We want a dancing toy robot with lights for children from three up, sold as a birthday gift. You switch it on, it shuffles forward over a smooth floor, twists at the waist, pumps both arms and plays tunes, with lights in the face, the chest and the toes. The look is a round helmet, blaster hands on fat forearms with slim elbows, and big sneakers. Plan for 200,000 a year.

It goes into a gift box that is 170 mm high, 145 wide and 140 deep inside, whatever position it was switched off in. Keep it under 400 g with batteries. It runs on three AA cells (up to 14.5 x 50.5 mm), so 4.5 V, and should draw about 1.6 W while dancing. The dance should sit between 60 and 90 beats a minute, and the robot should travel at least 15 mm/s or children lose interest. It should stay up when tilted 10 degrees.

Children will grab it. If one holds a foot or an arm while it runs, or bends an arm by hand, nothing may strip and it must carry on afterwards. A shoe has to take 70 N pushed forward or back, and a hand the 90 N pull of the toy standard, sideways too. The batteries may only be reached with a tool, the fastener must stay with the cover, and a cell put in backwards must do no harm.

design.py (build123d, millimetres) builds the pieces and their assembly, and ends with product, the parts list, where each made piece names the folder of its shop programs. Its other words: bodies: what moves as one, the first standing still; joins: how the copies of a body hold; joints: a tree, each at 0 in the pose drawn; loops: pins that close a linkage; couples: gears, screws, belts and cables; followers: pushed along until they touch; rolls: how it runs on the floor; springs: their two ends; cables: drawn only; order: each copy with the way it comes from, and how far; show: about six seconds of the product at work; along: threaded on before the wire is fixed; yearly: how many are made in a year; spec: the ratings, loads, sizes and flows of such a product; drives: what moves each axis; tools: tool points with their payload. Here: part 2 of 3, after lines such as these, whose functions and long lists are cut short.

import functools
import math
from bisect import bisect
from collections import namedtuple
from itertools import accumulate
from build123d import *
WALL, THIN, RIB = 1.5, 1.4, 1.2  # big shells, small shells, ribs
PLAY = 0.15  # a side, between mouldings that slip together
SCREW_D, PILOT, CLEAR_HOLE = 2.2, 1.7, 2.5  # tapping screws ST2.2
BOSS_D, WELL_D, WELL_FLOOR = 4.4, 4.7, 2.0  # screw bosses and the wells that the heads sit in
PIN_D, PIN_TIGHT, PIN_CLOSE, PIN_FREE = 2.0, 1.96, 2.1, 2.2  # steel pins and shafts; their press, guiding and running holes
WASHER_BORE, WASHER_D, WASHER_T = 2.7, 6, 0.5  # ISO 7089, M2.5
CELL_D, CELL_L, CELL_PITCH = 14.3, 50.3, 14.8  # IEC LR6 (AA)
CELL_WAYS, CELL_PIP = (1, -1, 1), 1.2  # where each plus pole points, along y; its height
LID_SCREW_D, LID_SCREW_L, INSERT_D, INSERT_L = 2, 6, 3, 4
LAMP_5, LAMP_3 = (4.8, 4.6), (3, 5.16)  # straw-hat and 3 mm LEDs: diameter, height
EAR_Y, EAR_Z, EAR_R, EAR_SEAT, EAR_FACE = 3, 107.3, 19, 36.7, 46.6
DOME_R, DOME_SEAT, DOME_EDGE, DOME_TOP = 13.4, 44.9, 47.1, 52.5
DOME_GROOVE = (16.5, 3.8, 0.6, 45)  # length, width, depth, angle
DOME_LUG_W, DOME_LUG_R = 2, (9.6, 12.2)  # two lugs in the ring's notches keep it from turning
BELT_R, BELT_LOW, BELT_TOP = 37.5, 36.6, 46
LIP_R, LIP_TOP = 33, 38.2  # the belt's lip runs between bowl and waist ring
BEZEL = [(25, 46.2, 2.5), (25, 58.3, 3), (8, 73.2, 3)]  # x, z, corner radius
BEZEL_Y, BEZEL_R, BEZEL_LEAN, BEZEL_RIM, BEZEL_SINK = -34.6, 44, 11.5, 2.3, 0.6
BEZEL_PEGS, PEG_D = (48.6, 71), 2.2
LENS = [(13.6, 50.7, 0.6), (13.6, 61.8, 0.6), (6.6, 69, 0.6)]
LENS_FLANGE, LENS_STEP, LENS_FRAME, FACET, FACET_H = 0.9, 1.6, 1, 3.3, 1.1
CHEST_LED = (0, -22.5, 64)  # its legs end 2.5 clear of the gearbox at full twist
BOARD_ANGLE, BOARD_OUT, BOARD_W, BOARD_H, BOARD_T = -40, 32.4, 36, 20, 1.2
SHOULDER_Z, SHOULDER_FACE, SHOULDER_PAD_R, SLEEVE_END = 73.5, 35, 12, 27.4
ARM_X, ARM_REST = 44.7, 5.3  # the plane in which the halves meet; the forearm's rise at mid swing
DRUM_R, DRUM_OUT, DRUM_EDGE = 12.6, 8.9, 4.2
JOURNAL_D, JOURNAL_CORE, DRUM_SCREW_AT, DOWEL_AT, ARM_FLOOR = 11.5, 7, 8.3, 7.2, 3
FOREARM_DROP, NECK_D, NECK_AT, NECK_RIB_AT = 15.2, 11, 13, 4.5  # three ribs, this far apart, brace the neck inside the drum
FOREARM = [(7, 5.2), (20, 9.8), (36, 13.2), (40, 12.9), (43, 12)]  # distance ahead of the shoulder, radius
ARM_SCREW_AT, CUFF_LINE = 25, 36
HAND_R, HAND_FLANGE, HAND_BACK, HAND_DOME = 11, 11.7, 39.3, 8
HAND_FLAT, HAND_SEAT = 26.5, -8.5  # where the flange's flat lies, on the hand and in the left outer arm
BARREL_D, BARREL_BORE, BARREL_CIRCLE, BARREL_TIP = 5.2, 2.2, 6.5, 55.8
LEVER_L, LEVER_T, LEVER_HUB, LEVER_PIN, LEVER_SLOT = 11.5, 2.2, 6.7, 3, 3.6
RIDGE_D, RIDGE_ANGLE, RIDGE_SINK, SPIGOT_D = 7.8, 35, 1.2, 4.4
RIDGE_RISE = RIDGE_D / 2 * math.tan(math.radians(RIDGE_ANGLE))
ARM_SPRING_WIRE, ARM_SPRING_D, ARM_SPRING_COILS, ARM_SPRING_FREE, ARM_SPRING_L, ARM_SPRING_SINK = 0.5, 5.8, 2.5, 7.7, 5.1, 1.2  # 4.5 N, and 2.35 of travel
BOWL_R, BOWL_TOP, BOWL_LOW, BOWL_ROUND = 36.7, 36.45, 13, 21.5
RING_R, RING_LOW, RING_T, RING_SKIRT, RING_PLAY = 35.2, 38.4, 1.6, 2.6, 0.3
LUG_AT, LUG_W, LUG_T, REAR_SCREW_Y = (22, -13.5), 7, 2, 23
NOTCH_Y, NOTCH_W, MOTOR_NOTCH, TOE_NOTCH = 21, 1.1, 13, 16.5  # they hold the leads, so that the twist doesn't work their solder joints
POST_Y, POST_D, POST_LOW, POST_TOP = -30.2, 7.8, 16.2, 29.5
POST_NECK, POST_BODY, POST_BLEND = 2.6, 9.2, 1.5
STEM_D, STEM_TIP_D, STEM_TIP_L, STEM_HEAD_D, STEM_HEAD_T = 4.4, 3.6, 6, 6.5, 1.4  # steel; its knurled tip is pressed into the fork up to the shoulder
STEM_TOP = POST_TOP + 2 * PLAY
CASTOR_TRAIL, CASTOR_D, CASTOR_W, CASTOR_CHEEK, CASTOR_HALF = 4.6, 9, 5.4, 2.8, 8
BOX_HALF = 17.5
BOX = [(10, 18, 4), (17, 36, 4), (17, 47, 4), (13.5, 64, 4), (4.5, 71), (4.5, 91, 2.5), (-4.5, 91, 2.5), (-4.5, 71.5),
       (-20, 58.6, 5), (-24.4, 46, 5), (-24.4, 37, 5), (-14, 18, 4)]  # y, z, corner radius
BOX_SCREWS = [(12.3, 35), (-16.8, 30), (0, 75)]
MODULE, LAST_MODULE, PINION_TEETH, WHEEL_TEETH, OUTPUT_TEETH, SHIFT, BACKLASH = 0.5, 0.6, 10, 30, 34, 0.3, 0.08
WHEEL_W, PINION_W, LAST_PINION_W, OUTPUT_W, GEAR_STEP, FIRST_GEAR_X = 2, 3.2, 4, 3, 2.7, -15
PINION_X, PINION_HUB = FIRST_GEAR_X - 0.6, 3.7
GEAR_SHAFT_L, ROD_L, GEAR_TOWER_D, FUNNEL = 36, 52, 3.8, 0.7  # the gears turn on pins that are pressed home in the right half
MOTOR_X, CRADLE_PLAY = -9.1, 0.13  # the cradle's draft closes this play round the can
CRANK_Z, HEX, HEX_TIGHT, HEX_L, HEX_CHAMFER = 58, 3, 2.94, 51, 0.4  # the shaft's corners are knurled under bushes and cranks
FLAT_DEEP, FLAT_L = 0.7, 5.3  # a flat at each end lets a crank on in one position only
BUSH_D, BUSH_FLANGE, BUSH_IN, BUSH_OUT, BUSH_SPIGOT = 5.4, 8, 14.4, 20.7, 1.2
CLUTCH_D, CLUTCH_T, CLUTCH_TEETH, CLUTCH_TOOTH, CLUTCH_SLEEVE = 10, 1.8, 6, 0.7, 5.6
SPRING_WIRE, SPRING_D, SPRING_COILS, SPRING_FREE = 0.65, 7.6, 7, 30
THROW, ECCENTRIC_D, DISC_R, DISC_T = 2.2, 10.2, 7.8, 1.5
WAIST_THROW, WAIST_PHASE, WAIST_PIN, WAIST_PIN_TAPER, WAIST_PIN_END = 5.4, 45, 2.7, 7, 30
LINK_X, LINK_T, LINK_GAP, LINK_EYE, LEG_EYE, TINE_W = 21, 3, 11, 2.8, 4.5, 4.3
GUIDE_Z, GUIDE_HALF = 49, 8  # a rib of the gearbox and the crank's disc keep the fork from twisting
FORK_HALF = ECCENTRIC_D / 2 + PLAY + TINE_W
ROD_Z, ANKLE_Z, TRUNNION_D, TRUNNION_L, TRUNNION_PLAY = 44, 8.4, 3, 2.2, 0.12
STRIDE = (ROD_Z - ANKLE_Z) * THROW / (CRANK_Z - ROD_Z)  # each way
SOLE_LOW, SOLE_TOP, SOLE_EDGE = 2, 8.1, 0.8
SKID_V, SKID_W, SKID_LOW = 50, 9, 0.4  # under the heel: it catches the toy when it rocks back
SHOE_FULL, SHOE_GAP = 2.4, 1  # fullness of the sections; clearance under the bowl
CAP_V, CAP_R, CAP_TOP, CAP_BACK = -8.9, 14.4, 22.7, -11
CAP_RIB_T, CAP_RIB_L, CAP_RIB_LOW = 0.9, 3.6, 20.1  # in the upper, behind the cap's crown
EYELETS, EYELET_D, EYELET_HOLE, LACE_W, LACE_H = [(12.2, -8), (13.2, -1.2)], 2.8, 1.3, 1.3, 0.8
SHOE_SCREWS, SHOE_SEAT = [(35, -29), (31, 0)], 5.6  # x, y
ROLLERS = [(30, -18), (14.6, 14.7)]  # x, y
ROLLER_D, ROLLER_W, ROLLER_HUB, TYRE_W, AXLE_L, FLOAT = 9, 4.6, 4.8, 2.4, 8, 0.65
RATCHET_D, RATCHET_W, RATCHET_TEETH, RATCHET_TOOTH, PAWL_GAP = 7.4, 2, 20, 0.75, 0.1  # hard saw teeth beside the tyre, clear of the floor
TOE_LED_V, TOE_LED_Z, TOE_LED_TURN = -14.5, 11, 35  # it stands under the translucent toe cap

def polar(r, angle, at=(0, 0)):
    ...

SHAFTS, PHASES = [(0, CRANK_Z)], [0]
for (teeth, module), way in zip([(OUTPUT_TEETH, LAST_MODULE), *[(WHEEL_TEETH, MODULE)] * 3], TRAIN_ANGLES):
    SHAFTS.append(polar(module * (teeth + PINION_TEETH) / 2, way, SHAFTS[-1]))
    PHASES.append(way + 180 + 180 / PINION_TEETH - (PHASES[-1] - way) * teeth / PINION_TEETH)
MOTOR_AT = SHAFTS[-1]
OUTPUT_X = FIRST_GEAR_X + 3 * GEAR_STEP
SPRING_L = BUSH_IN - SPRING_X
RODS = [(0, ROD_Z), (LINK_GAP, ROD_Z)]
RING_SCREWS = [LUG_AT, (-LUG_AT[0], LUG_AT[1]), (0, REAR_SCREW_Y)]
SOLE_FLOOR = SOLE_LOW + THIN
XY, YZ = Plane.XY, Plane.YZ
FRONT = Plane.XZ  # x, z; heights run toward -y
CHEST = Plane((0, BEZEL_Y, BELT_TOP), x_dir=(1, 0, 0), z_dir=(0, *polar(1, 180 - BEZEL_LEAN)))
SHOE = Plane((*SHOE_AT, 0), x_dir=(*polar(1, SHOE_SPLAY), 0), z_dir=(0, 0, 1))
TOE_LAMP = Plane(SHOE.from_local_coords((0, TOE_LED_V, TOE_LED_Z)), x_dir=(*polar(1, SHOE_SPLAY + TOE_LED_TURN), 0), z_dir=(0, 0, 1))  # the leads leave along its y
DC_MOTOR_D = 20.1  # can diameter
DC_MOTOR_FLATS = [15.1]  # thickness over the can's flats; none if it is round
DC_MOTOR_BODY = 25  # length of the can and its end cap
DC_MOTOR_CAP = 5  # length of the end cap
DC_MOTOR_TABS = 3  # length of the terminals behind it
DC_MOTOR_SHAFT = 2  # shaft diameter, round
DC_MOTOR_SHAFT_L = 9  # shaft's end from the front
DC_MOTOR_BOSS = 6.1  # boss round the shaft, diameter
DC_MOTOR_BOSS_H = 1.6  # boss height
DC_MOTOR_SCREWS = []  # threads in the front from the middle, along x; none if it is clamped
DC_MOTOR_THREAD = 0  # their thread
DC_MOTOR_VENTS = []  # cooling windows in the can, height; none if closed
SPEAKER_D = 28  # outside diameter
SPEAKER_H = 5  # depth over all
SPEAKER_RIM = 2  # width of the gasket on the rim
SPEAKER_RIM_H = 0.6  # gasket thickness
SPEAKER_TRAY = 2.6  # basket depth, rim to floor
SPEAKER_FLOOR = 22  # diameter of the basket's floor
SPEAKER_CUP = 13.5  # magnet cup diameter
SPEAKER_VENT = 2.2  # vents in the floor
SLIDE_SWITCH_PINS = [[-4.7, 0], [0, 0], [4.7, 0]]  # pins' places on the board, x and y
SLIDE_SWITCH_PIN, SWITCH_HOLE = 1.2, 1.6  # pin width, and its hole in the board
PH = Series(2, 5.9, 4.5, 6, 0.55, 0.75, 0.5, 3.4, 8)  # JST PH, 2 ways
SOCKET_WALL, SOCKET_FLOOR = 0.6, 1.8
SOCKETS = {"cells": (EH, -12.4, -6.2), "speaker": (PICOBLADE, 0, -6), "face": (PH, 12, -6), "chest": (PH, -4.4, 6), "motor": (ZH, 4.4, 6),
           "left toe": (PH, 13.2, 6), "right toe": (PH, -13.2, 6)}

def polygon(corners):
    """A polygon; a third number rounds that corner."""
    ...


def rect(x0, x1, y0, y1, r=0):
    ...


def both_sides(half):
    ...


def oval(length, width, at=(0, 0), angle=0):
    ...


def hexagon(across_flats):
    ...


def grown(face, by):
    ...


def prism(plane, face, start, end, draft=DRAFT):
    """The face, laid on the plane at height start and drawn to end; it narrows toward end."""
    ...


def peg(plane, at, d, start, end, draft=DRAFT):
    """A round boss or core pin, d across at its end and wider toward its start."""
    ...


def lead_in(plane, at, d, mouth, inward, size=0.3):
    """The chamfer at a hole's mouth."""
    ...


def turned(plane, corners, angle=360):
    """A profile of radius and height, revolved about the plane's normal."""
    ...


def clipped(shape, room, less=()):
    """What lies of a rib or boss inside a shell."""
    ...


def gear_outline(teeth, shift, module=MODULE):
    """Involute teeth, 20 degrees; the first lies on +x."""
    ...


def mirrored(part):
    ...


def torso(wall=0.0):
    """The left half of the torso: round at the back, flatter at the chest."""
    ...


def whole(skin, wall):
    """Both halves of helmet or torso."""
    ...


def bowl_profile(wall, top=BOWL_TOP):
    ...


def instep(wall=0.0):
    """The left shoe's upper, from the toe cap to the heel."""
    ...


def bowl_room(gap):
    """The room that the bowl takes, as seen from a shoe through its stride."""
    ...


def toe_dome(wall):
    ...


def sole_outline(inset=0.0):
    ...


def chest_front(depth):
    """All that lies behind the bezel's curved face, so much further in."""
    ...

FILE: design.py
def ear_cap(wall):
    rise = DOME_TOP - DOME_EDGE
    r = (DOME_R**2 + rise**2) / (2 * rise)
    with BuildPart() as cap:
        with Locations((0, 0, DOME_TOP - r)):
            Sphere(r - wall, rotation=(90, 0, -90))
        add(peg(XY, (0, 0), 2 * (DOME_R - 0.1 - wall), DOME_SEAT, DOME_TOP + 1), mode=Mode.INTERSECT)
    return cap.part


def make_ear_dome():
    length, width, depth, angle = DOME_GROOVE
    with BuildPart() as dome:
        add(ear_cap(0))
        add(prism(XY, oval(length, width, (0, -0.5)), DOME_TOP + 1, DOME_EDGE, 3) - ear_cap(depth), mode=Mode.SUBTRACT)
        add(ear_cap(WALL), mode=Mode.SUBTRACT)
        add(peg(XY, (0, 0), BOSS_D, DOME_TOP - WALL + 0.3, EAR_SEAT))
        for s in (-1, 1):
            add(prism(XY, rect(*sorted(s * r for r in DOME_LUG_R), -DOME_LUG_W / 2, DOME_LUG_W / 2), DOME_EDGE + 1, DOME_SEAT - THIN, 1))
        add([peg(XY, (0, 0), PILOT - 0.1, EAR_SEAT - 0.1, DOME_TOP - 2.2, 0.55), lead_in(XY, (0, 0), PILOT + 0.2, EAR_SEAT, 1)], mode=Mode.SUBTRACT)
    return dome.part


def make_chest_bezel():
    outline, lens = polygon(both_sides(BEZEL)), polygon(both_sides(LENS))
    with BuildPart() as bezel:
        add(prism(FRONT, outline, 15, 40, 0.6))
        add(chest_front(0), mode=Mode.INTERSECT)
        add(prism(FRONT, grown(outline, -BEZEL_RIM), 15, 40, 0) - chest_front(BEZEL_SINK), mode=Mode.SUBTRACT)
        add([whole(torso, -0.05), prism(FRONT, grown(lens, PLAY), 15, 40, 0)], mode=Mode.SUBTRACT)
        add(clipped(prism(FRONT, grown(lens, LENS_FLANGE + PLAY), 15, 40, 0), chest_front(LENS_STEP)), mode=Mode.SUBTRACT)
        for z in BEZEL_PEGS:
            face = -BEZEL_Y - (z - BELT_TOP) * math.tan(math.radians(BEZEL_LEAN))
            add(peg(FRONT, (0, z), PEG_D - 0.1, face - 1, face - 5))
    return bezel.part


def make_chest_lens():
    outline, (_, led_y, led_z) = polygon(both_sides(LENS)), CHEST_LED
    with BuildPart() as lens:
        add(clipped(prism(FRONT, outline, 15, 40, 0), chest_front(BEZEL_SINK)))
        add(clipped(prism(FRONT, grown(outline, LENS_FLANGE), 15, 40, 0), chest_front(LENS_STEP + 0.05)))
        add(whole(torso, -0.05), mode=Mode.SUBTRACT)
        facets, base = [], rect(0.05 - FACET / 2, FACET / 2 - 0.05, 0.05 - FACET / 2, FACET / 2 - 0.05)
        for row in range(6):
            for column in range(8):
                x, up = (column - 3.5) * FACET, LENS[0][1] - BELT_TOP + 2.2 + row * FACET
                on_face = CHEST * Pos(0, up, -BEZEL_R) * Rot(0, math.degrees(math.asin(x / BEZEL_R)), 0) * Pos(0, 0, BEZEL_R - BEZEL_SINK - 0.1)
                facets.append(on_face * Solid.make_loft([base.outer_wire(), Vertex(0, 0, FACET_H)], ruled=True))
        field = prism(FRONT, grown(outline, -LENS_FRAME), 15, 40, 0)
        add(clipped(facets, field))
        add(clipped(prism(FRONT, outline, 15, 40, 0), chest_front(0), [field, chest_front(LENS_STEP)]))
        add(peg(FRONT, (0, led_z), 5.4, -led_y + 7, -led_y + 1))  # socket of the 3 mm LED
        add(peg(FRONT, (0, led_z), 3.05, -led_y, -led_y + 5.6, 0.55), mode=Mode.SUBTRACT)
    return lens.part


# ---------------------------------------------------------------- arms, about the shoulder's axis in the plane where the halves meet

FOREARM_AXIS = Plane((0, *polar(FOREARM_DROP, 270 - ARM_REST)), x_dir=(1, 0, 0), z_dir=(0, *polar(1, 180 - ARM_REST)))
ARM_SCREW = tuple(FOREARM_AXIS.from_local_coords((0, 0, ARM_SCREW_AT)))[1:]
DRUM_IN = SHOULDER_FACE + PLAY - ARM_X
LEVER_FACE = SLEEVE_END - PLAY - ARM_X
JOURNAL_FLOOR = LEVER_FACE + RIDGE_SINK + RIDGE_RISE + THIN
SPIGOT_END = LEVER_FACE - LEVER_T + ARM_SPRING_SINK - ARM_SPRING_L
DRUM_SCREW, DOWEL = polar(DRUM_SCREW_AT, 50), polar(DOWEL_AT, 230)


def forearm(wall, side):
    elbow, waist, cuff, taper, wrist = ((r - wall, s) for s, r in FOREARM)
    with BuildPart() as body:
        with BuildSketch(Plane.YZ) as profile:
            with BuildLine():
                elbow = (elbow[0] + 0.4 * wall, elbow[1] + wall)
                Line((0, elbow[1] - 0.3), elbow)
                if wall < THIN:
                    Spline(elbow, waist, cuff, taper, wrist)
                    Polyline(wrist, (0, wrist[1]), (0, elbow[1] - 0.3))
                else:  # a wall closes the room at the wrist
                    Spline(elbow, waist, cuff)
                    Polyline(cuff, (cuff[0], HAND_BACK - THIN - 0.3), (1, HAND_BACK - THIN), (0, HAND_BACK - THIN), (0, elbow[1] - 0.3))
            make_face()
            if not wall:
                fillet(profile.vertices().sort_by_distance((*elbow, 0))[0], 2)
                with Locations((cuff[0] + 0.12, CUFF_LINE)):
                    Circle(0.4, mode=Mode.SUBTRACT)
        revolve(axis=Axis((0, 0, 0), (0, 0, -side)), revolution_arc=180)
    return FOREARM_AXIS * body.part


def drum(wall, side):
    end, edge = (DRUM_OUT - wall, DRUM_EDGE - wall) if side > 0 else (DRUM_IN + wall, 1.8 - wall)
    return turned(Plane((0, 0, 0), x_dir=(0, 1, 0), z_dir=(1, 0, 0)), [(0, 0), (DRUM_R - wall, 0), (DRUM_R - 0.5 - wall, end, edge), (0, end)])


def arm_half(side):
    """side 1 is the outer half of the left arm, -1 the inner."""
    with BuildPart() as arm:
        add([drum(0, side), forearm(0, side)])
        neck = FOREARM_AXIS.from_local_coords((0, 0, NECK_AT))
        neck_axis = Plane((0, 0, 0), x_dir=Vector(side, 0, 0).cross(neck), z_dir=neck)
        add(turned(neck_axis, [(0, DRUM_R - 2), (NECK_D / 2, DRUM_R - 2), (NECK_D / 2, neck.length - 2), (0, neck.length - 2)], 180))
        add([drum(THIN, side), forearm(THIN, side)], mode=Mode.SUBTRACT)
        root, heading = DRUM_OUT if side > 0 else DRUM_IN, math.degrees(math.atan2(neck.Z, neck.Y))  # ribs lead the neck's load toward the journal
        ribs = [oval(DRUM_R, RIB, polar(k * NECK_RIB_AT, heading + 90, polar(DRUM_R / 2 + 0.4, heading)), heading) for k in (-1, 0, 1)]
        add(clipped([prism(YZ, rib, root, 0.3 * side) for rib in ribs], drum(THIN / 2, side)))
        wrist, groove = FOREARM[-1][0], HAND_BACK + RIB + PLAY  # the hand's seat and the groove for its flange
        seat = [(0, HAND_BACK - 0.35), (1, HAND_BACK - 0.35), (HAND_FLANGE + PLAY, HAND_BACK), (HAND_FLANGE + PLAY, groove), (HAND_R + PLAY, groove + 0.04), (HAND_R + PLAY, wrist + 1), (0, wrist + 1)]
        add(turned(Plane(FOREARM_AXIS.origin, x_dir=FOREARM_AXIS.y_dir * -side, z_dir=FOREARM_AXIS.z_dir), seat, 180), mode=Mode.SUBTRACT)
    return arm.part


@functools.cache
def make_left_outer_arm():
    with BuildPart() as half:
        add(arm_half(1))
        add(clipped(prism(YZ, oval(6, 3.4, polar(DRUM_SCREW_AT + 2.5, 50), 50), DRUM_OUT, 0.3), drum(THIN / 2, 1)))  # web
        for at, inside, depth in ((ARM_SCREW, forearm(THIN / 2, 1), 9), (DRUM_SCREW, drum(THIN / 2, 1), DRUM_OUT - THIN)):  # screw bosses
            add(clipped(peg(YZ, at, BOSS_D, 15, 0, 0.55), inside))
            add([peg(YZ, at, PILOT - 0.1, -0.1, depth, 0.55), lead_in(YZ, at, PILOT + 0.2, 0, 1)], mode=Mode.SUBTRACT)
        add(clipped(FOREARM_AXIS * (Rot(0, 0, HAND_SEAT) * prism(XY, rect(HAND_R + 0.1 + PLAY, 15, -6, 6), HAND_BACK - 0.2, HAND_BACK + RIB + 2 * PLAY, 0)), forearm(THIN / 2, 1)))  # keys the hand
        add([peg(YZ, DOWEL, 3, DRUM_OUT - THIN + 0.2, 0), peg(YZ, DOWEL, PIN_D, 0, -3, 0.55)])
    return half.part


def ridge(d, at):
    """A round nose that rises from height at to a ridge along x."""
    eaves = at + RIDGE_SINK
    roof = prism(YZ, polygon(both_sides([(RIDGE_D, at - 3), (RIDGE_D, eaves - RIDGE_RISE), (0, eaves + RIDGE_RISE)])), -RIDGE_D, RIDGE_D, 0)
    return clipped(peg(XY, (0, 0), d, at - 0.1, eaves + RIDGE_RISE + 1, 0), roof)


@functools.cache
def make_left_inner_arm():
    with BuildPart() as half:
        add(arm_half(-1))
        # journal, with the V for the lever's ridge and a spigot for its spring
        add(peg(YZ, (0, 0), JOURNAL_D - 0.1, DRUM_IN + 0.2, LEVER_FACE + 0.25, 0.55))  # short of the lever, which bears in the V alone
        add(peg(YZ, (0, 0), JOURNAL_D, DRUM_IN + 0.1, DRUM_IN - 0.45, 45))  # eases the root
        add(YZ * ridge(RIDGE_D + 0.25, LEVER_FACE), mode=Mode.SUBTRACT)
        add(peg(YZ, (0, 0), SPIGOT_D, JOURNAL_FLOOR - 1, SPIGOT_END, 0.55))
        # a hub and two ribs lead its load into the drum
        add([peg(YZ, (0, 0), JOURNAL_CORE + 3.6, DRUM_IN + THIN - 0.2, -3), clipped(prism(YZ, rect(-DRUM_R, DRUM_R, -0.7, 0.7), DRUM_IN, -3), drum(THIN / 2, -1))])
        for at, inside in ((ARM_SCREW, forearm(THIN / 2, -1)), (DRUM_SCREW, drum(THIN / 2, -1))):  # screw wells
            add(clipped(peg(YZ, at, WELL_D + 2 * RIB, -15, 0), inside))
            add([peg(YZ, at, WELL_D, -14, -ARM_FLOOR, 0.55), peg(YZ, at, CLEAR_HOLE, -4, 1, 0)], mode=Mode.SUBTRACT)
        add(peg(YZ, DOWEL, 4.4, DRUM_IN + THIN - 0.2, 0))
        add([peg(YZ, DOWEL, PIN_D + 0.1, 0.1, -6, 0.55), lead_in(YZ, DOWEL, PIN_D + 0.2, 0, -1)], mode=Mode.SUBTRACT)
        add([peg(YZ, (0, 0), JOURNAL_CORE, 0.1, JOURNAL_FLOOR), peg(YZ, (0, 0), PILOT - 0.1, SPIGOT_END - 0.1, JOURNAL_FLOOR + 0.5, 0.55)], mode=Mode.SUBTRACT)
    return half.part


def make_right_outer_arm():
    return mirrored(make_left_outer_arm())


def make_right_inner_arm():
    return mirrored(make_left_inner_arm())


def hand_dome(wall):
    """A ball's cap on a short skirt."""
    r = (HAND_R**2 + HAND_DOME**2) / (2 * HAND_DOME)
    centre, base = FOREARM[-1][0] + HAND_DOME - r, HAND_R - 0.05 - wall
    with BuildPart() as dome:
        with BuildSketch(Plane.XZ):
            with BuildLine():
                start = math.degrees(math.acos(base / (r - wall)))
                cap = CenterArc((0, centre), r - wall, start, 90 - start)
                Polyline(cap @ 0, (base + 0.05, HAND_BACK), (0, HAND_BACK), cap @ 1)
            make_face()
        revolve(axis=Axis.Z)
    return dome.part


def make_hand():
    wrist = FOREARM[-1][0]
    with BuildPart() as hand:
        add([hand_dome(0), peg(XY, (0, 0), 2 * HAND_FLANGE, HAND_BACK, HAND_BACK + RIB, 0)])
        add(Rot(0, 0, HAND_FLAT) * prism(XY, rect(HAND_R + 0.1, 15, -6, 6), HAND_BACK - 1, HAND_BACK + RIB + 1, 0), mode=Mode.SUBTRACT)
        for k in range(4):
            at = polar(BARREL_CIRCLE, 45 + 90 * k)
            barrel = peg(XY, at, BARREL_D, wrist + 1, BARREL_TIP)
            add(barrel.fillet(0.6, barrel.faces().sort_by(Axis.Z)[-1].edges()))
            add([peg(XY, at, BARREL_BORE, BARREL_TIP + 1, wrist + HAND_DOME - 1, 1), lead_in(XY, at, BARREL_BORE + 0.2, BARREL_TIP, -1, 0.4)], mode=Mode.SUBTRACT)
        add(hand_dome(THIN), mode=Mode.SUBTRACT)
    return hand.part


def make_arm_lever():  # its pin stands in a slot of the gearbox, so that the waist's twist rocks it
    hub, reach = LEVER_HUB, SLEEVE_END - PLAY - BOX_HALF + THIN + 1.2
    with BuildPart() as lever:
        with BuildSketch():
            Circle(hub)
            with Locations((0, LEVER_L)):
                Circle(LEVER_PIN / 2 + 1.2)
            add(polygon(both_sides([(hub - 0.3, 1.5), (LEVER_PIN / 2 + 1.1, LEVER_L + 0.5)])))
        extrude(amount=LEVER_T)
        add(peg(XY, (0, LEVER_L), LEVER_PIN - 0.05, LEVER_T - 0.1, reach, 0.55))
        chamfer(lever.edges().group_by(Axis.Z)[-1], 0.4)
        add(Rot(180, 0, 0) * ridge(RIDGE_D, 0))
        add(peg(XY, (0, 0), ARM_SPRING_D + 2 * PLAY, LEVER_T, LEVER_T - ARM_SPRING_SINK, 0), mode=Mode.SUBTRACT)
        Hole(SPIGOT_D / 2 + 0.2)
    return lever.part


# ---------------------------------------------------------------- hips and castor

def leg_slots():
    return [rect(*sorted((s * (LINK_X - 0.3), s * (LINK_X + LINK_T + 0.3))), -FORK_HALF - 0.4, LINK_GAP + LINK_EYE + STRIDE - 0.4, 0.5) for s in (-1, 1)]


def make_hip_bowl():
    post, inside = (0, POST_Y), turned(XY, bowl_profile(WALL / 2, BOWL_TOP + 5))
    with BuildPart() as bowl:
        add(turned(XY, bowl_profile(0)))
        r, neck = POST_D / 2, POST_LOW + POST_NECK
        add(Pos(*post) * turned(XY, [(0, POST_LOW), (r, POST_LOW), (r + 0.1, neck, 1), (POST_BODY / 2, neck + 1.2, 1.5), (POST_BODY / 2 + 0.5, BOWL_TOP - 2), (0, BOWL_TOP - 2)]))
        fillet(bowl.edges().filter_by(GeomType.BSPLINE), POST_BLEND)
        add(turned(XY, bowl_profile(WALL)), mode=Mode.SUBTRACT)
        # the castor's bearing, screw bosses, and ribs that the gearbox stands in
        add(clipped(peg(XY, post, STEM_D + 3.6, POST_LOW, POST_TOP), inside))
        add([peg(XY, post, STEM_D + 2 * PLAY, POST_LOW - 0.1, POST_TOP + 0.1, 0.55), lead_in(XY, post, STEM_D + 0.5, POST_LOW, 1)], mode=Mode.SUBTRACT)
        for at in RING_SCREWS:
            top = RING_LOW - LUG_T * (at[0] != 0)
            add(clipped(peg(XY, at, BOSS_D, BOWL_LOW, top, 0.55), inside))
            add([peg(XY, at, PILOT - 0.1, top + 0.1, top - 14, 0.55), lead_in(XY, at, PILOT + 0.2, top, -1)], mode=Mode.SUBTRACT)
        for x in (-9, 9):
            add(clipped(prism(XY, rect(x - 0.7, x + 0.7, BOX[-1][0] - 5, BOX[0][0] + 5), BOWL_LOW, BOX[0][1] + 5), inside, [prism(YZ, polygon(BOX), -20, 20, 0)]))
        add([prism(XY, slot, BOWL_TOP, BOWL_LOW - 1, 0) for slot in leg_slots()], mode=Mode.SUBTRACT)
    return bowl.part


def make_waist_ring():  # the belt's lip turns on its skirt and under its rim
    top, low, skirt = RING_LOW + RING_T, RING_LOW - RING_SKIRT, LIP_R - RING_PLAY
    with BuildPart() as ring:
        add(turned(XY, [(0, top), (RING_R, top), (RING_R, RING_LOW), (skirt, RING_LOW), (skirt - 0.05, low + 0.4), (skirt - 0.4, low),
                        (skirt - THIN + 0.05, low), (skirt - THIN, RING_LOW), (0, RING_LOW)]))
        with BuildSketch(XY.offset(RING_LOW)):
            add(rect(-BOX_HALF - 1.9, BOX_HALF + 1.9, min(c[0] for c in BOX) - PLAY, max(c[0] for c in BOX) + PLAY, 1))
            add(rect(-LINK_X - LINK_T - 2 * PLAY, LINK_X + LINK_T + 2 * PLAY, -FORK_HALF - 0.4, LINK_GAP + LINK_EYE + 1.3, 0.5))
            with Locations(*((0, y) for y, _ in RODS)):  # the ends of crankshaft and rods pass here
                RectangleRounded(ROD_L + 2 * PLAY, HEX + 0.9, 0.5)
            with Locations(*RING_SCREWS):
                Circle(CLEAR_HOLE / 2)
            for x in (MOTOR_NOTCH, TOE_NOTCH, -TOE_NOTCH):
                add(oval(8, NOTCH_W, (x, NOTCH_Y + NOTCH_W - 4), 90))
        extrude(amount=RING_T, mode=Mode.SUBTRACT)
        for s in (-1, 1):  # walls that keep the guide rods in
            x0, x1 = sorted((s * (ROD_L / 2 + PLAY + 0.05), s * (ROD_L / 2 + PLAY + THIN)))
            add(prism(XY, rect(x0, x1, -2.5, LINK_GAP + 2.5, 0.4), top, ROD_Z + PIN_D))
    return ring.part


def make_castor_fork():
    axle, cheek, bridge = (CASTOR_TRAIL, CASTOR_D / 2), CASTOR_W / 2 + 0.25, CASTOR_D + 0.7
    with BuildPart() as fork:
        side = polygon([(-4.6, bridge + 1.8, 1.6), (5.4, bridge + 1.8, 2.5), (CASTOR_TRAIL + 3.7, 4.5, 3), (CASTOR_TRAIL + 1.4, 0.7, 2.5), (0.8, 2, 4), (-4.6, bridge - 2.4, 4)])
        for s in (-1, 1):
            plate = prism(YZ, side, 0, s * (cheek + CASTOR_CHEEK), 1.5)
            add(plate.fillet(1.2, plate.faces().sort_by(Axis.X)[-(s > 0)].edges()))
            add(peg(YZ, axle, 3.6, s * (cheek + CASTOR_CHEEK - 0.1), s * CASTOR_HALF, 10))
        add(turned(XY, [(0, bridge + 1), (5.1, bridge + 1), (4.8, POST_LOW - 2.6, 0.8), (3.8, POST_LOW - 2.6), (3.7, POST_LOW), (0, POST_LOW)]))
        add(prism(XY, rect(-cheek - 0.15, cheek + 0.15, -12, 12), -1, bridge, 0.8), mode=Mode.SUBTRACT)
        add([peg(XY, (0, 0), STEM_TIP_D - 0.08, bridge - 0.1, POST_LOW + 1, 0), lead_in(XY, (0, 0), STEM_TIP_D - 0.2, POST_LOW, -1)], mode=Mode.SUBTRACT)
        add([peg(YZ, axle, PIN_TIGHT, -CASTOR_HALF - 1, CASTOR_HALF + 1, 0), *(lead_in(YZ, axle, PIN_TIGHT, s * CASTOR_HALF, -s) for s in (-1, 1))], mode=Mode.SUBTRACT)
    return fork.part


def stem_profile():
    tip, shank, head, low, top = STEM_TIP_D / 2, STEM_D / 2, STEM_HEAD_D / 2, POST_LOW - STEM_TIP_L, STEM_TOP + STEM_HEAD_T
    return [(0, low), (tip - 0.4, low), (tip, low + 0.7), (tip, POST_LOW), (shank, POST_LOW), (shank, STEM_TOP - 0.2), (shank + 0.2, STEM_TOP),
            (head, STEM_TOP), (head, top - 0.4), (head - 0.4, top), (0, top)]


def make_castor_stem():
    with BuildPart() as stem:
        add(turned(XY, stem_profile()))
    return stem.part

def make_castor_wheel():
    r, half = CASTOR_D / 2, CASTOR_W / 2
    with BuildPart() as wheel:
        add(turned(XY, [(PIN_FREE / 2, -half), (r - 0.3, -half, 0.6), (r, 0), (r - 0.3, half, 0.6), (PIN_FREE / 2 + 0.08, half)]))
    return wheel.part


# ---------------------------------------------------------------- gearbox

def gearbox_half(side):
    """Drawn as the left half. side -1 is the right one, which takes the motor's front and the screws' heads."""
    floor, (my, mz) = BOX_HALF - THIN, MOTOR_AT
    inside = prism(YZ, grown(polygon(BOX), -THIN / 2), 0, floor + THIN / 2)
    with BuildPart() as half:
        add(prism(YZ, polygon(BOX), 0, BOX_HALF))
        add(prism(YZ, grown(polygon(BOX), -THIN), 0, floor), mode=Mode.SUBTRACT)
        # the motor's cradle
        wide, high = DC_MOTOR_D / 2 + CRADLE_PLAY, DC_MOTOR_FLATS[0] / 2 + CRADLE_PLAY
        can = [prism(YZ, rect(my - wide, my + wide, mz - high, mz + high), -1, floor + 1 if side > 0 else -MOTOR_X + 0.05, 0.55), peg(YZ, MOTOR_AT, 10, -1, floor + 1)]
        for rib in (rect(my - 20, my + 20, mz - 0.8, mz + 0.8), rect(my + 5.2, my + 6.8, mz + 4, mz + 11), rect(my - 0.8, my + 0.8, mz - 11, mz - 4)):
            add(clipped(prism(YZ, rib, floor + 0.3, 1), inside, can))
        for at, lean in zip(BOX_SCREWS, (-21, 209, 0)):  # lean: toward the nearest wall
            if side > 0:
                web = oval(9, 3.4, polar(2.8, lean, at), lean) if at[0] else oval(12, 3.4, at)
                add([peg(YZ, at, BOSS_D, floor + 0.3, -0.8, 0.55), clipped(prism(YZ, web, floor + 0.3, 0.3), inside)])
                add([peg(YZ, at, PILOT - 0.1, -1, floor - 1, 0.55), lead_in(YZ, at, PILOT + 0.2, -0.8, 1)], mode=Mode.SUBTRACT)
            else:
                add(clipped(peg(YZ, at, WELL_D + 2 * RIB, floor + 0.3, 0), inside))
                add([peg(YZ, at, WELL_D, BOX_HALF + 1, WELL_FLOOR + 0.8, 0.55), peg(YZ, at, CLEAR_HOLE, -1, 4, 0), peg(YZ, at, BOSS_D + 0.2, -0.1, 0.8, 3)], mode=Mode.SUBTRACT)
        if side > 0:  # the motor's rear bearing and terminals
            add([peg(YZ, MOTOR_AT, DC_MOTOR_BOSS + 0.1, floor - 1, BOX_HALF + 1, 0)] +
                [prism(YZ, rect(my + s * 6.6 - 1.4, my + s * 6.6 + 1.4, mz - 1.8, mz + 1.8, 0.5), floor, BOX_HALF + 1, 0) for s in (-1, 1)], mode=Mode.SUBTRACT)
        else:
            add(peg(YZ, MOTOR_AT, PINION_HUB + 0.8, floor - 1, BOX_HALF + 1, 0), mode=Mode.SUBTRACT)
        end = GEAR_SHAFT_L / 2
        for k, width in enumerate((PINION_W, PINION_W, LAST_PINION_W)):  # each gear runs between two towers; the first, over the motor, against the next wheel
            at, face = SHAFTS[3 - k], FIRST_GEAR_X + k * GEAR_STEP
            add(peg(YZ, at, 4.6, floor + 0.1, end + 1.1, 0))
            if side < 0:
                mouth = -face + PLAY
                add(peg(YZ, at, GEAR_TOWER_D, floor + 0.1, mouth))
                add([peg(YZ, at, PIN_TIGHT, mouth - 1, end, 0), lead_in(YZ, at, PIN_TIGHT, mouth, 1)], mode=Mode.SUBTRACT)
            else:
                mouth = face + WHEEL_W + width + PLAY if k else floor - 0.8
                add(peg(YZ, at, 4.3 if k else 4.5, floor + 0.1, mouth, 0.55))
                add([peg(YZ, at, PIN_CLOSE, mouth - 1, end + PLAY, 0.55), lead_in(YZ, at, PIN_CLOSE, mouth, 1, FUNNEL)], mode=Mode.SUBTRACT)
        add(peg(YZ, SHAFTS[0], BUSH_D + 3, floor + 0.1, BUSH_OUT - 2 * PLAY))
        add([peg(YZ, SHAFTS[0], BUSH_D + 0.08, floor - 0.1, BUSH_OUT, 0.55), lead_in(YZ, SHAFTS[0], BUSH_D + 0.3, floor, 1)], mode=Mode.SUBTRACT)
        for at in RODS:
            add(peg(YZ, at, 5, floor + 0.1, LINK_X - PLAY))
            add([peg(YZ, at, PIN_CLOSE, floor - 1, LINK_X, 0), lead_in(YZ, at, PIN_CLOSE, LINK_X - PLAY, -1), lead_in(YZ, at, PIN_CLOSE, floor, 1, FUNNEL)], mode=Mode.SUBTRACT)
        add(prism(YZ, oval(2 * GUIDE_HALF, RIB, (0, GUIDE_Z)), BOX_HALF - 0.1, LINK_X - 0.1))
        # the slot that holds the arm lever's pin
        at = (0, SHOULDER_Z + LEVER_L - 0.2)
        add([prism(YZ, oval(LEVER_SLOT + 2, LEVER_SLOT, at, 90), floor - 1, BOX_HALF + 1, 0),
             prism(YZ, oval(LEVER_SLOT + 3.2, LEVER_SLOT + 1.2, at, 90), BOX_HALF + 0.1, BOX_HALF - 0.6, 45)], mode=Mode.SUBTRACT)
        # the lug that is screwed down under the waist ring
        x, y = LUG_AT
        add(prism(YZ, rect(y - LUG_W / 2, y + LUG_W / 2, RING_LOW - LUG_T - 0.05, RING_LOW + 0.05), floor + 0.5, x + 3, 0.55))
        add(prism(XY, oval(10, CLEAR_HOLE, (x + 5 - CLEAR_HOLE / 2, y)), RING_LOW - 3, RING_LOW + 1, 0), mode=Mode.SUBTRACT)
    return half.part


def make_left_gearbox():
    return gearbox_half(1)


def make_right_gearbox():
    return mirrored(gearbox_half(-1))


def make_motor_pinion():  # the motor's shaft bottoms in its hub
    bottom = MOTOR_X - DC_MOTOR_SHAFT_L - PINION_X
    with BuildPart() as pinion:
        extrude(gear_outline(PINION_TEETH, SHIFT), PINION_W)
        add(peg(XY, (0, 0), PINION_HUB, 0, bottom - 1))
        add([peg(XY, (0, 0), PIN_TIGHT, bottom, PINION_W, 0), lead_in(XY, (0, 0), PIN_TIGHT, PINION_W, -1)], mode=Mode.SUBTRACT)
    return pinion.part


def cluster_gear(module, width):
    with BuildPart() as gear:
        extrude(gear_outline(WHEEL_TEETH, -SHIFT), WHEEL_W)
        extrude(gear_outline(PINION_TEETH, SHIFT, module), WHEEL_W + width)
        Hole(PIN_CLOSE / 2)
        add(lead_in(XY, (0, 0), PIN_CLOSE, 0, 1), mode=Mode.SUBTRACT)
    return gear.part


def make_cluster_gear():
    return cluster_gear(MODULE, PINION_W)


def make_last_cluster_gear():
    return cluster_gear(LAST_MODULE, LAST_PINION_W)


def clutch_teeth(end_play=0.0):
    """Radial ridges of 90 degrees, standing on z = 0; with end play, their pockets."""
    ridge = prism(YZ, polygon(both_sides([(CLUTCH_TOOTH + 0.1, -0.1), (0.1, CLUTCH_TOOTH - 0.1)])), CLUTCH_SLEEVE / 2 - 0.2 - end_play, CLUTCH_D / 2 - 0.2 + end_play, 0)
    return [Rot(0, 0, 360 * k / CLUTCH_TEETH) * ridge for k in range(CLUTCH_TEETH)]


SLEEVE_TIP = BUSH_IN - BUSH_SPIGOT - OUTPUT_X
SLEEVE_ROOT_D = CLUTCH_SLEEVE + 2 * SLEEVE_TIP * math.tan(math.radians(0.55))


def make_output_gear():  # loose on the clutch hub: it drives the hub's teeth, or rides over them against the spring
    with BuildPart() as gear:
        extrude(gear_outline(OUTPUT_TEETH, -SHIFT, LAST_MODULE), OUTPUT_W)
        Hole((SLEEVE_ROOT_D + PLAY) / 2)
        add(clutch_teeth(0.4), mode=Mode.SUBTRACT)
    return gear.part


def make_clutch_hub():  # keyed by the hexagon; both bushes are pressed on until they meet its sleeve, which guides gear and spring
    end = BUSH_SPIGOT - BUSH_IN - OUTPUT_X
    with BuildPart() as hub:
        add([peg(XY, (0, 0), CLUTCH_D, 0, -CLUTCH_T, 0), peg(XY, (0, 0), BUSH_D, -CLUTCH_T, end), peg(XY, (0, 0), CLUTCH_SLEEVE, 0, SLEEVE_TIP, 0.55), *clutch_teeth()])
        extrude(hexagon(HEX + PLAY), end, both=True, mode=Mode.SUBTRACT)
        add([peg(XY, (0, 0), HEX + 0.66, SLEEVE_TIP + 0.1, OUTPUT_W, 0.55), lead_in(XY, (0, 0), HEX + 0.2, end, 1)], mode=Mode.SUBTRACT)
    return hub.part


def coil(outer, wire, length):
    with BuildPart() as spring:
        with BuildSketch():
            Circle(outer / 2)
            Circle(outer / 2 - wire, mode=Mode.SUBTRACT)
        extrude(amount=length)
    return spring.part


def make_clutch_spring():
    return coil(SPRING_D, SPRING_WIRE, SPRING_L)


def make_arm_spring():
    return coil(ARM_SPRING_D, ARM_SPRING_WIRE, ARM_SPRING_L)


def make_shaft_bush():
    flange, length = BOX_HALF - THIN - PLAY - BUSH_IN, BUSH_OUT - BUSH_IN
    with BuildPart() as bush:
        add(turned(XY, [(0, 0), (BUSH_FLANGE / 2, 0), (BUSH_FLANGE / 2, flange), (BUSH_D / 2, flange), (BUSH_D / 2 - 0.05, length - 0.3), (BUSH_D / 2 - 0.35, length), (0, length)]))
        add(peg(XY, (0, 0), BUSH_D, 0, -BUSH_SPIGOT, 2))  # centres the spring
        extrude(hexagon(HEX_TIGHT), length, both=True, mode=Mode.SUBTRACT)
        add(lead_in(XY, (0, 0), HEX - 0.1, -BUSH_SPIGOT, 1, 0.45), mode=Mode.SUBTRACT)
    return bush.part


def make_crankshaft():
    with BuildPart() as shaft:
        extrude(hexagon(HEX), HEX_L / 2, both=True)
        tip, end = HEX / math.sqrt(3) - HEX_CHAMFER, HEX_L / 2
        add(turned(XY, [(0, -end), (tip, -end), (tip + 1, 1 - end), (tip + 1, end - 1), (tip, end), (0, end)]), mode=Mode.INTERSECT)
        add([prism(XY, rect(-HEX, HEX, -HEX, FLAT_DEEP - HEX / 2), s * (end - FLAT_L), s * (end + 1), 0) for s in (-1, 1)], mode=Mode.SUBTRACT)
    return shaft.part


ECCENTRIC_L = LINK_X + LINK_T + PLAY - BUSH_OUT


def crank(waist_pin):
    """From the bush outward: the leg's eccentric, a disc that keeps the link on it, and the pin for the waist."""
    with BuildPart() as part:
        add(peg(XY, (0, THROW), ECCENTRIC_D, ECCENTRIC_L, 0, 0.55))
        add(peg(XY, (0, 0), 2 * DISC_R, ECCENTRIC_L, ECCENTRIC_L + DISC_T, 0))
        add(peg(XY, (0, 2 * THROW), 3.2, -0.1, ECCENTRIC_L - 0.3, 1), mode=Mode.SUBTRACT)
        if waist_pin:
            add(peg(XY, polar(WAIST_THROW, 90 + WAIST_PHASE), WAIST_PIN, ECCENTRIC_L + 1, WAIST_PIN_END - BUSH_OUT, WAIST_PIN_TAPER))
            chamfer(part.edges().group_by(Axis.Z)[-1], 0.4)
        key = -1 if waist_pin else 1  # the side of the shaft's flat; it sets the two eccentrics half a turn apart
        with BuildSketch():
            add(hexagon(HEX_TIGHT))
            add(rect(-HEX, HEX, *sorted((key * (HEX / 2 - FLAT_DEEP), key * HEX))), mode=Mode.SUBTRACT)
        extrude(amount=10, mode=Mode.SUBTRACT)
        add(lead_in(XY, (0, 0), HEX - 0.1, 0, 1, 0.45), mode=Mode.SUBTRACT)
    return part.part


def make_waist_crank():
    return crank(True)


def make_leg_crank():
    return crank(False)


def link(forked):
    """About its rod. The forked one is rocked by the crank's eccentric."""
    length, reach, jaw, eye = ROD_Z - ANKLE_Z, CRANK_Z - ROD_Z, FORK_HALF - TINE_W, LEG_EYE if forked else LINK_EYE
    with BuildPart() as part:
        with BuildSketch():
            Circle(eye)
            with Locations((0, -length)):
                Circle(2.6)
            add(polygon(both_sides([(eye - 0.1, 0), (2.5, -length)])))
            if forked:
                add(polygon(both_sides([(eye - 0.1, -0.5), (FORK_HALF, reach - 9, 3), (FORK_HALF, reach + THROW + 1.5, 0.8)])))
                add(oval(20, 2 * jaw, (0, reach - THROW - jaw - 0.3 + 10), 90), mode=Mode.SUBTRACT)
            Circle(PIN_CLOSE / 2, mode=Mode.SUBTRACT)
        extrude(amount=LINK_T / 2, both=True)
        add([lead_in(XY, (0, 0), PIN_CLOSE, s * LINK_T / 2, -s) for s in (-1, 1)], mode=Mode.SUBTRACT)
        add(peg(XY, (0, -length), TRUNNION_D, -LINK_T / 2 - TRUNNION_L, LINK_T / 2 + TRUNNION_L, 0))
    return part.part


def make_leg_link():
    return link(True)


def make_idler_link():
    return link(False)


# ---------------------------------------------------------------- shoes

def axle_cheeks():
    """Where each roller's axle lies: x from, x to, y."""
    return [(*sorted((x + s * (ROLLER_W / 2 + 0.25), x + s * (AXLE_L / 2 + 0.1))), y) for x, y in ROLLERS for s in (-1, 1)]


def ankle_cheeks():
    return [(LINK_X - PLAY - TRUNNION_L + 0.3, LINK_X - PLAY), (LINK_X + LINK_T + PLAY, LINK_X + LINK_T + PLAY + TRUNNION_L - 0.3)]


def sole_body(side):
    """Drawn as the left sole. All rollers lie the same way round, so that side -1 has its pawls at the other end of the windows."""
    axle_z, ankle_top = ROLLER_D / 2, ANKLE_Z + TRUNNION_D / 2 - 0.1
    with BuildPart() as sole:
        loft([SHOE.offset(z) * sole_outline(inset) for inset, z in (polar(SOLE_EDGE, angle, (0.3 + SOLE_EDGE, SOLE_LOW + SOLE_EDGE)) for angle in (270, 228, 186))])  # the rounded edge
        loft([sole.faces().sort_by(Axis.Z)[-1], SHOE.offset(SOLE_TOP) * sole_outline(0)])
        loft([SHOE.offset(SOLE_FLOOR) * sole_outline(THIN + 0.15), SHOE.offset(SOLE_TOP) * sole_outline(THIN - 0.1)], mode=Mode.SUBTRACT)
        add(prism(SHOE, oval(SKID_W, 2, (0, SKID_V)), SOLE_LOW + 1, SKID_LOW, 5))
        add(peg(TOE_LAMP, (0, 0), LAMP_3[0] + 3, SOLE_FLOOR - TOE_LED_Z - 0.1, 1))  # the LED's flange sits in a post, which is open toward the leg
        add([peg(TOE_LAMP, (0, 0), LAMP_3[0] + 0.9, 1.1, 0), prism(TOE_LAMP, oval(9, LAMP_3[0] + 0.5, (0, 2.8), 90), 1.1, -5, 0.55)], mode=Mode.SUBTRACT)
        for x0, x1 in ankle_cheeks():  # cradles for the links' trunnions
            add(prism(XY, rect(x0, x1, -3.4, LINK_GAP + 3.4), SOLE_FLOOR - 0.1, ankle_top, 0.55))
        for y in (0, LINK_GAP):
            add(prism(YZ, oval(10, TRUNNION_D + TRUNNION_PLAY, (y, ANKLE_Z - (TRUNNION_D + TRUNNION_PLAY) / 2 + 5), 90), LINK_X - 4, LINK_X + LINK_T + 4, 0), mode=Mode.SUBTRACT)
        for x, y in ROLLERS:  # the axle floats in a trough; when the shoe moves back, the ratchet runs under the pawl
            half = AXLE_L / 2 + PLAY
            add(prism(XY, rect(x - half - RIB, x + half + RIB, y - FLOAT - PIN_D / 2 - RIB, y + PIN_D / 2 + RIB + 0.1), SOLE_FLOOR - 0.1, axle_z + PIN_D / 2, 0))
            add(prism(XY, rect(x - half, x + half, y - FLOAT - PIN_D / 2, y + PIN_D / 2 + 0.02), SOLE_FLOOR - PLAY, SOLE_TOP, 0), mode=Mode.SUBTRACT)
            add(prism(XY, rect(x - ROLLER_W / 2 - 0.2, x + ROLLER_W / 2 + 0.2, y - ROLLER_D / 2 - FLOAT - 0.1, y + ROLLER_D / 2 + 3 * PLAY), 0, SOLE_TOP - 1, 0), mode=Mode.SUBTRACT)
            tip, root, edge = y - RATCHET_D / 2 - PAWL_GAP, y - ROLLER_D / 2 - FLOAT - 0.1, x - side * (ROLLER_W / 2 + 0.2)
            pawl = [(root - THIN, SOLE_FLOOR - 0.1), (root, SOLE_FLOOR - 0.1), (root, axle_z), (tip, axle_z), (tip, axle_z + 0.2), (tip - 1, axle_z + 1.2), (root - THIN, axle_z + 1.2)]
            add(prism(YZ, polygon(pawl), edge, edge + side * (RATCHET_W - 0.2), 0))
        for at in SHOE_SCREWS:
            add(peg(XY, at, WELL_D + 2 * RIB, SOLE_FLOOR - 0.1, SHOE_SEAT))
            add([peg(XY, at, WELL_D, SOLE_LOW - 0.1, SHOE_SEAT - THIN), peg(XY, at, CLEAR_HOLE, 0, SOLE_TOP, 0)], mode=Mode.SUBTRACT)
        for s in (-1, 1):  # stops behind the toe cap
            u0, u1 = sorted((s * (CAP_R - 3), s * (CAP_R - 0.5)))
            add(prism(SHOE, rect(u0, u1, CAP_BACK + 0.1, CAP_BACK + 0.1 + THIN), SOLE_FLOOR - 0.1, SOLE_FLOOR + 2.8))
    return sole.part


def make_left_sole():
    return sole_body(1)


def make_right_sole():
    return mirrored(sole_body(-1))


def laces():
    """Two bars and a cross between four eyelets, seen from above."""
    (u0, v0), (u1, v1) = EYELETS
    with BuildSketch() as sketch:
        for a, b in (((-u0, v0), (u0, v0)), ((-u1, v1), (u1, v1)), ((-u0, v0), (u1, v1)), ((u0, v0), (-u1, v1))):
            add(oval(math.dist(a, b), LACE_W, ((a[0] + b[0]) / 2, (a[1] + b[1]) / 2), math.degrees(math.atan2(b[1] - a[1], b[0] - a[0]))))
        with Locations(*both_sides(EYELETS)):
            Circle(EYELET_D / 2)
            Circle(EYELET_HOLE / 2, mode=Mode.SUBTRACT)
    return sketch.face()


CAP_PLACE = SHOE.location * Pos(0, CAP_V, SOLE_FLOOR)


@functools.cache
def upper_room(wall):
    with BuildPart() as room:
        add(instep(wall))
        add(bowl_room(SHOE_GAP + wall), mode=Mode.SUBTRACT)
    return room.part


@functools.cache
def make_left_upper():
    top, inside = BOWL_TOP - 5, upper_room(THIN / 2)
    with BuildPart() as upper:
        add(instep())
        add(clipped(prism(SHOE, laces(), SOLE_TOP + 6, top, 0), instep(-LACE_H)))
        add(bowl_room(SHOE_GAP), mode=Mode.SUBTRACT)
        add(upper_room(THIN), mode=Mode.SUBTRACT)
        add(CAP_PLACE * toe_dome(-PLAY), mode=Mode.SUBTRACT)
        for x0, x1, y in axle_cheeks():  # they bear on the axles
            add(clipped(prism(XY, rect(x0 - 0.1, x1, y - 2.6, y + 2), top, ROLLER_D / 2 + PIN_D / 2 + 0.05, 0.55), inside))
        for x0, x1 in ankle_cheeks():  # they close the trunnions' cradles
            add(clipped(prism(XY, rect(x0 - 0.2, x1 + 0.2, -3.4, LINK_GAP + 3.4), top, ANKLE_Z + (TRUNNION_D + TRUNNION_PLAY) / 2, 0.55), inside))
        stop = CAP_BACK - 0.2  # a rib on the front screw boss keeps the toe cap from rocking back
        rib = polygon([(stop, top), (stop, CAP_RIB_LOW + 0.5), (stop + 0.5, CAP_RIB_LOW), (stop + CAP_RIB_L, CAP_RIB_LOW), (stop + CAP_RIB_L, top)])
        add(clipped(SHOE * prism(YZ, rib, -CAP_RIB_T / 2, CAP_RIB_T / 2, 0), inside))
        for at in SHOE_SCREWS:
            add(clipped(peg(XY, at, BOSS_D, top, SHOE_SEAT, 0.55), inside))
            add([peg(XY, at, PILOT - 0.1, SHOE_SEAT - 0.1, SHOE_SEAT + 9, 0.55), lead_in(XY, at, PILOT + 0.2, SHOE_SEAT, 1)], mode=Mode.SUBTRACT)
        add(prism(XY, rect(LINK_X - 0.3, LINK_X + LINK_T + 0.3, -FORK_HALF - 0.5, LINK_GAP + LINK_EYE + 1.6), SOLE_TOP, top, 0.6), mode=Mode.SUBTRACT)
    return upper.part


def make_right_upper():
    return mirrored(make_left_upper())


def make_toe_cap():
    with BuildPart() as cap:
        add(toe_dome(0))
        add(toe_dome(THIN), mode=Mode.SUBTRACT)
        split(bisect_by=Plane((0, CAP_BACK - CAP_V, 0), z_dir=(0, *polar(1, 1))), keep=Keep.BOTTOM)
    return cap.part


def make_roller():
    r, pitch, face = RATCHET_D / 2, 360 / RATCHET_TEETH, RATCHET_W - ROLLER_W / 2
    teeth = [polar(radius, 181 + pitch * (k + part)) for k in range(RATCHET_TEETH) for radius, part in ((r - RATCHET_TOOTH, 0), (r, 0), (r, 0.2))]
    with BuildPart() as roller:
        add([prism(XY, polygon(teeth), -ROLLER_W / 2, face, 0), prism(XY, hexagon(ROLLER_HUB), face, ROLLER_W / 2, 0)])
        Hole(PIN_FREE / 2, ROLLER_W)
        add(lead_in(XY, (0, 0), PIN_FREE, ROLLER_W / 2, -1), mode=Mode.SUBTRACT)
    return roller.part


def make_tyre():
    with BuildPart() as tyre:
        with BuildSketch():
            Circle(ROLLER_D / 2)
        extrude(amount=TYRE_W)
        fillet(tyre.edges(), 0.4)
        extrude(hexagon(ROLLER_HUB - 0.08), TYRE_W, mode=Mode.SUBTRACT)
    return tyre.part


# ---------------------------------------------------------------- board and bought parts

def make_board():
    with BuildPart() as board:
        with BuildSketch():
            Rectangle(BOARD_W, BOARD_H)
            with Locations(*map(tuple, SLIDE_SWITCH_PINS)):
                Circle(SWITCH_HOLE / 2, mode=Mode.SUBTRACT)
            for series, x, y in SOCKETS.values():
                with Locations((x, y)), GridLocations(series.pitch, 0, 2, 1):
                    Circle(series.hole / 2, mode=Mode.SUBTRACT)
        extrude(amount=BOARD_T)
    return board.part


def plug_outline(series, tight=0.0):
    """With the rib that lets it in one way round only."""
    x, y = series.length / 2 - SOCKET_WALL + tight, series.width / 2 - SOCKET_WALL
    return polygon(both_sides([(x, -y), (x, y), (0.5, y), (0.5, y + 0.3)]))


def make_socket(series=PH):
    with BuildPart() as socket:
        add(prism(XY, rect(-series.length / 2, series.length / 2, -series.width / 2, series.width / 2), 0, series.height, 0))
        add(prism(XY, plug_outline(series), SOCKET_FLOOR, series.height, 0), mode=Mode.SUBTRACT)
        with Locations((0, -series.shift)), GridLocations(series.pitch, 0, 2, 1):
            Box(series.pin, series.pin, series.tail, align=(Align.CENTER, Align.CENTER, Align.MAX))
    return socket.part


def make_plug(series=PH):
    with BuildPart() as plug:
        add(prism(XY, plug_outline(series, 0.02), SOCKET_FLOOR, series.mated, 0))
        add(prism(XY, rect(-series.length / 2, series.length / 2, -series.width / 2, series.width / 2), series.mated - 1, series.mated, 0))
    return plug.part


def tapping_screw(length):
    with BuildPart() as screw:
        add(turned(XY, [(0, -length), (0.2, -length), (SCREW_D / 2, 1.8 - length), (SCREW_D / 2, 0), (2.1, 0), (2.1, 1.8, 0.8), (0, 1.8)]))
        add([prism(XY, rect(-a, a, -b, b), 1.8, 0.8, 0) for a, b in ((1.1, 0.25), (0.25, 1.1))], mode=Mode.SUBTRACT)
    return screw.part


def make_lid_screw():
    r = LID_SCREW_D / 2
    with BuildPart() as screw:
        add(turned(XY, [(0, -LID_SCREW_L), (r - 0.25, -LID_SCREW_L), (r, 0.25 - LID_SCREW_L), (r, 0), (2, 0), (2, 1.6, 0.8), (0, 1.6)]))
        add([prism(XY, rect(-a, a, -b, b), 1.6, 0.7, 0) for a, b in ((1, 0.25), (0.25, 1))], mode=Mode.SUBTRACT)
    return screw.part


def make_lid_insert():
    with BuildPart() as insert:
        Cylinder(INSERT_D / 2, INSERT_L, align=(Align.CENTER, Align.CENTER, Align.MAX))
        Hole(LID_SCREW_D / 2)
    return insert.part


def washer(bore, outside):
    with BuildPart() as part:
        Cylinder(outside / 2, WASHER_T, align=(Align.CENTER, Align.CENTER, Align.MIN))
        Hole(bore / 2)
    return part.part


def pin(length):
    with BuildPart() as part:
        Cylinder(PIN_D / 2, length, align=(Align.CENTER, Align.CENTER, Align.MIN))
        chamfer(part.edges().filter_by(GeomType.CIRCLE), 0.2)
    return part.part


def make_cell():
    with BuildPart() as cell:
        add(turned(XY, [(0, 0), (CELL_D / 2, 0, 0.4), (CELL_D / 2, CELL_L - CELL_PIP, 0.4), (2.55, CELL_L - CELL_PIP), (2.55, CELL_L), (0, CELL_L)]))
    return cell.part


def led(d, height):
    with BuildPart() as lamp:
        add(turned(XY, [(0, 0), (d / 2 + 0.4, 0), (d / 2 + 0.4, 1), (d / 2, 1), (d / 2, height, d / 2 - 0.05), (0, height)]))
        add([prism(XY, rect(x - 0.25, x + 0.25, -0.25, 0.25), -4, 0, 0) for x in (-1.25, 1.25)])
    return lamp.part


def dc_motor_helper(width, top, length):
    with BuildSketch(Plane.XY.offset(top)) as outline:
        Circle(width / 2)
        for flats in DC_MOTOR_FLATS:
            Rectangle(width + 1, flats + width - DC_MOTOR_D, mode=Mode.INTERSECT)
    return extrude(outline.sketch, -length)


def make_dc_motor_motor():
    top = Align.CENTER, Align.CENTER, Align.MAX
    with BuildPart() as motor:
        add(dc_motor_helper(DC_MOTOR_D, 0, DC_MOTOR_BODY - DC_MOTOR_CAP))
        fillet(motor.faces().sort_by(Axis.Z)[-1].edges(), 0.9)  # the can is drawn from sheet
        add(dc_motor_helper(DC_MOTOR_D - 1, DC_MOTOR_CAP - DC_MOTOR_BODY, DC_MOTOR_CAP))  # plastic end cap
        Cylinder(DC_MOTOR_BOSS / 2, DC_MOTOR_BOSS_H, align=(Align.CENTER, Align.CENTER, Align.MIN))
        Cylinder(DC_MOTOR_SHAFT / 2 + 0.02, 2 * DC_MOTOR_BOSS_H + 2, mode=Mode.SUBTRACT)
        with Locations((0, 0, -DC_MOTOR_BODY)):
            Cylinder(DC_MOTOR_BOSS / 2, DC_MOTOR_TABS / 2, align=top)  # rear bearing
        with Locations((-DC_MOTOR_D * 0.33, 0, -DC_MOTOR_BODY), (DC_MOTOR_D * 0.33, 0, -DC_MOTOR_BODY)):
            Box(0.4, DC_MOTOR_D * 0.1, DC_MOTOR_TABS, align=top)  # terminals
        for x in DC_MOTOR_SCREWS:
            with Locations((x, 0, 0)):
                Cylinder(DC_MOTOR_THREAD / 2, 6, mode=Mode.SUBTRACT)
        for high in DC_MOTOR_VENTS:
            with Locations((0, DC_MOTOR_D / 2, -high), (0, -DC_MOTOR_D / 2, -high)):
                Box(DC_MOTOR_D * 0.35, 4, high, mode=Mode.SUBTRACT)
    return motor.part


def make_dc_motor_shaft():
    with BuildPart() as shaft:
        with Locations((0, 0, -DC_MOTOR_BOSS_H - 0.9)):
            Cylinder(DC_MOTOR_SHAFT / 2, DC_MOTOR_SHAFT_L + DC_MOTOR_BOSS_H + 0.9, align=(Align.CENTER, Align.CENTER, Align.MIN))
        chamfer(shaft.edges().group_by(Axis.Z)[-1], 0.2)
    return shaft.part


def make_speaker_basket():
    a, b, g = SPEAKER_D / 2 - SPEAKER_RIM - 0.8, SPEAKER_FLOOR / 2, -SPEAKER_RIM_H
    with BuildPart() as basket:
        with BuildSketch(Plane.XZ):  # 0.5 mm sheet, pressed to a tray with a flat rim
            with BuildLine():
                Polyline((0, -SPEAKER_TRAY), (b, -SPEAKER_TRAY), (a, g), (SPEAKER_D / 2, g), (SPEAKER_D / 2, g - 0.5), (a + 0.5, g - 0.5), (b + 0.4, -SPEAKER_TRAY - 0.5), (0, -SPEAKER_TRAY - 0.5), close=True)
            make_face()
        revolve(axis=Axis.Z)
        with PolarLocations((SPEAKER_CUP + SPEAKER_FLOOR) / 4, 6):
            Cylinder(SPEAKER_VENT / 2, 100, mode=Mode.SUBTRACT)
        with Locations((0, 0, -SPEAKER_H)):
            Cylinder(SPEAKER_CUP / 2, SPEAKER_H - SPEAKER_TRAY, align=(Align.CENTER, Align.CENTER, Align.MIN))  # the magnet in its cup
        fillet(basket.edges().group_by(Axis.Z)[0], 0.5)
    return basket.part


def make_speaker_cone():
    a, g, c = SPEAKER_D / 2 - SPEAKER_RIM, -SPEAKER_RIM_H, SPEAKER_CUP * 0.36
    roll, low = 0.07 * SPEAKER_D, -SPEAKER_TRAY + 0.6
    with BuildPart() as cone:
        with BuildSketch(Plane.XZ):  # rim, roll, cone and dome: one curve drawn twice, 0.25 mm apart
            with BuildLine():
                for up in (0, 0.25):
                    Line((a - 0.02, g + up), (a - 0.8, g + up))
                    ThreePointArc((a - 0.8, g + up), (a - 0.8 - roll / 2, g + up + 0.1 * roll), (a - 0.8 - roll, g + up))
                    Line((a - 0.8 - roll, g + up), (c, low + up))
                    ThreePointArc((c, low + up), (c / 2, low + up + 0.19 * c), (0, low + up + 0.25 * c))
                Line((a - 0.02, g), (a - 0.02, g + 0.25))
                Line((0, low + 0.25 * c), (0, low + 0.25 * c + 0.25))
            make_face()
        revolve(axis=Axis.Z)
    return cone.part


def make_speaker_gasket():
    with BuildPart() as gasket:
        Cylinder(SPEAKER_D / 2, SPEAKER_RIM_H, align=(Align.CENTER, Align.CENTER, Align.MAX))
        Cylinder(SPEAKER_D / 2 - SPEAKER_RIM, SPEAKER_RIM_H, align=(Align.CENTER, Align.CENTER, Align.MAX), mode=Mode.SUBTRACT)
    return gasket.part


def make_speaker_terminals():
    wide = (SPEAKER_FLOOR - SPEAKER_CUP) / 2 - 0.6
    with BuildPart() as terminals:
        with Locations((0, -(SPEAKER_FLOOR + SPEAKER_CUP) / 4, -SPEAKER_TRAY - 0.5)):
            Box(SPEAKER_CUP * 0.38, wide, 0.6, align=(Align.CENTER, Align.CENTER, Align.MAX))
        with Locations((-SPEAKER_CUP * 0.1, -(SPEAKER_FLOOR + SPEAKER_CUP) / 4, -SPEAKER_TRAY - 1.1), (SPEAKER_CUP * 0.1, -(SPEAKER_FLOOR + SPEAKER_CUP) / 4, -SPEAKER_TRAY - 1.1)):
            Cylinder(min(wide, SPEAKER_CUP * 0.2) * 0.4, 0.2, align=(Align.CENTER, Align.CENTER, Align.MAX))  # solder
    return terminals.part
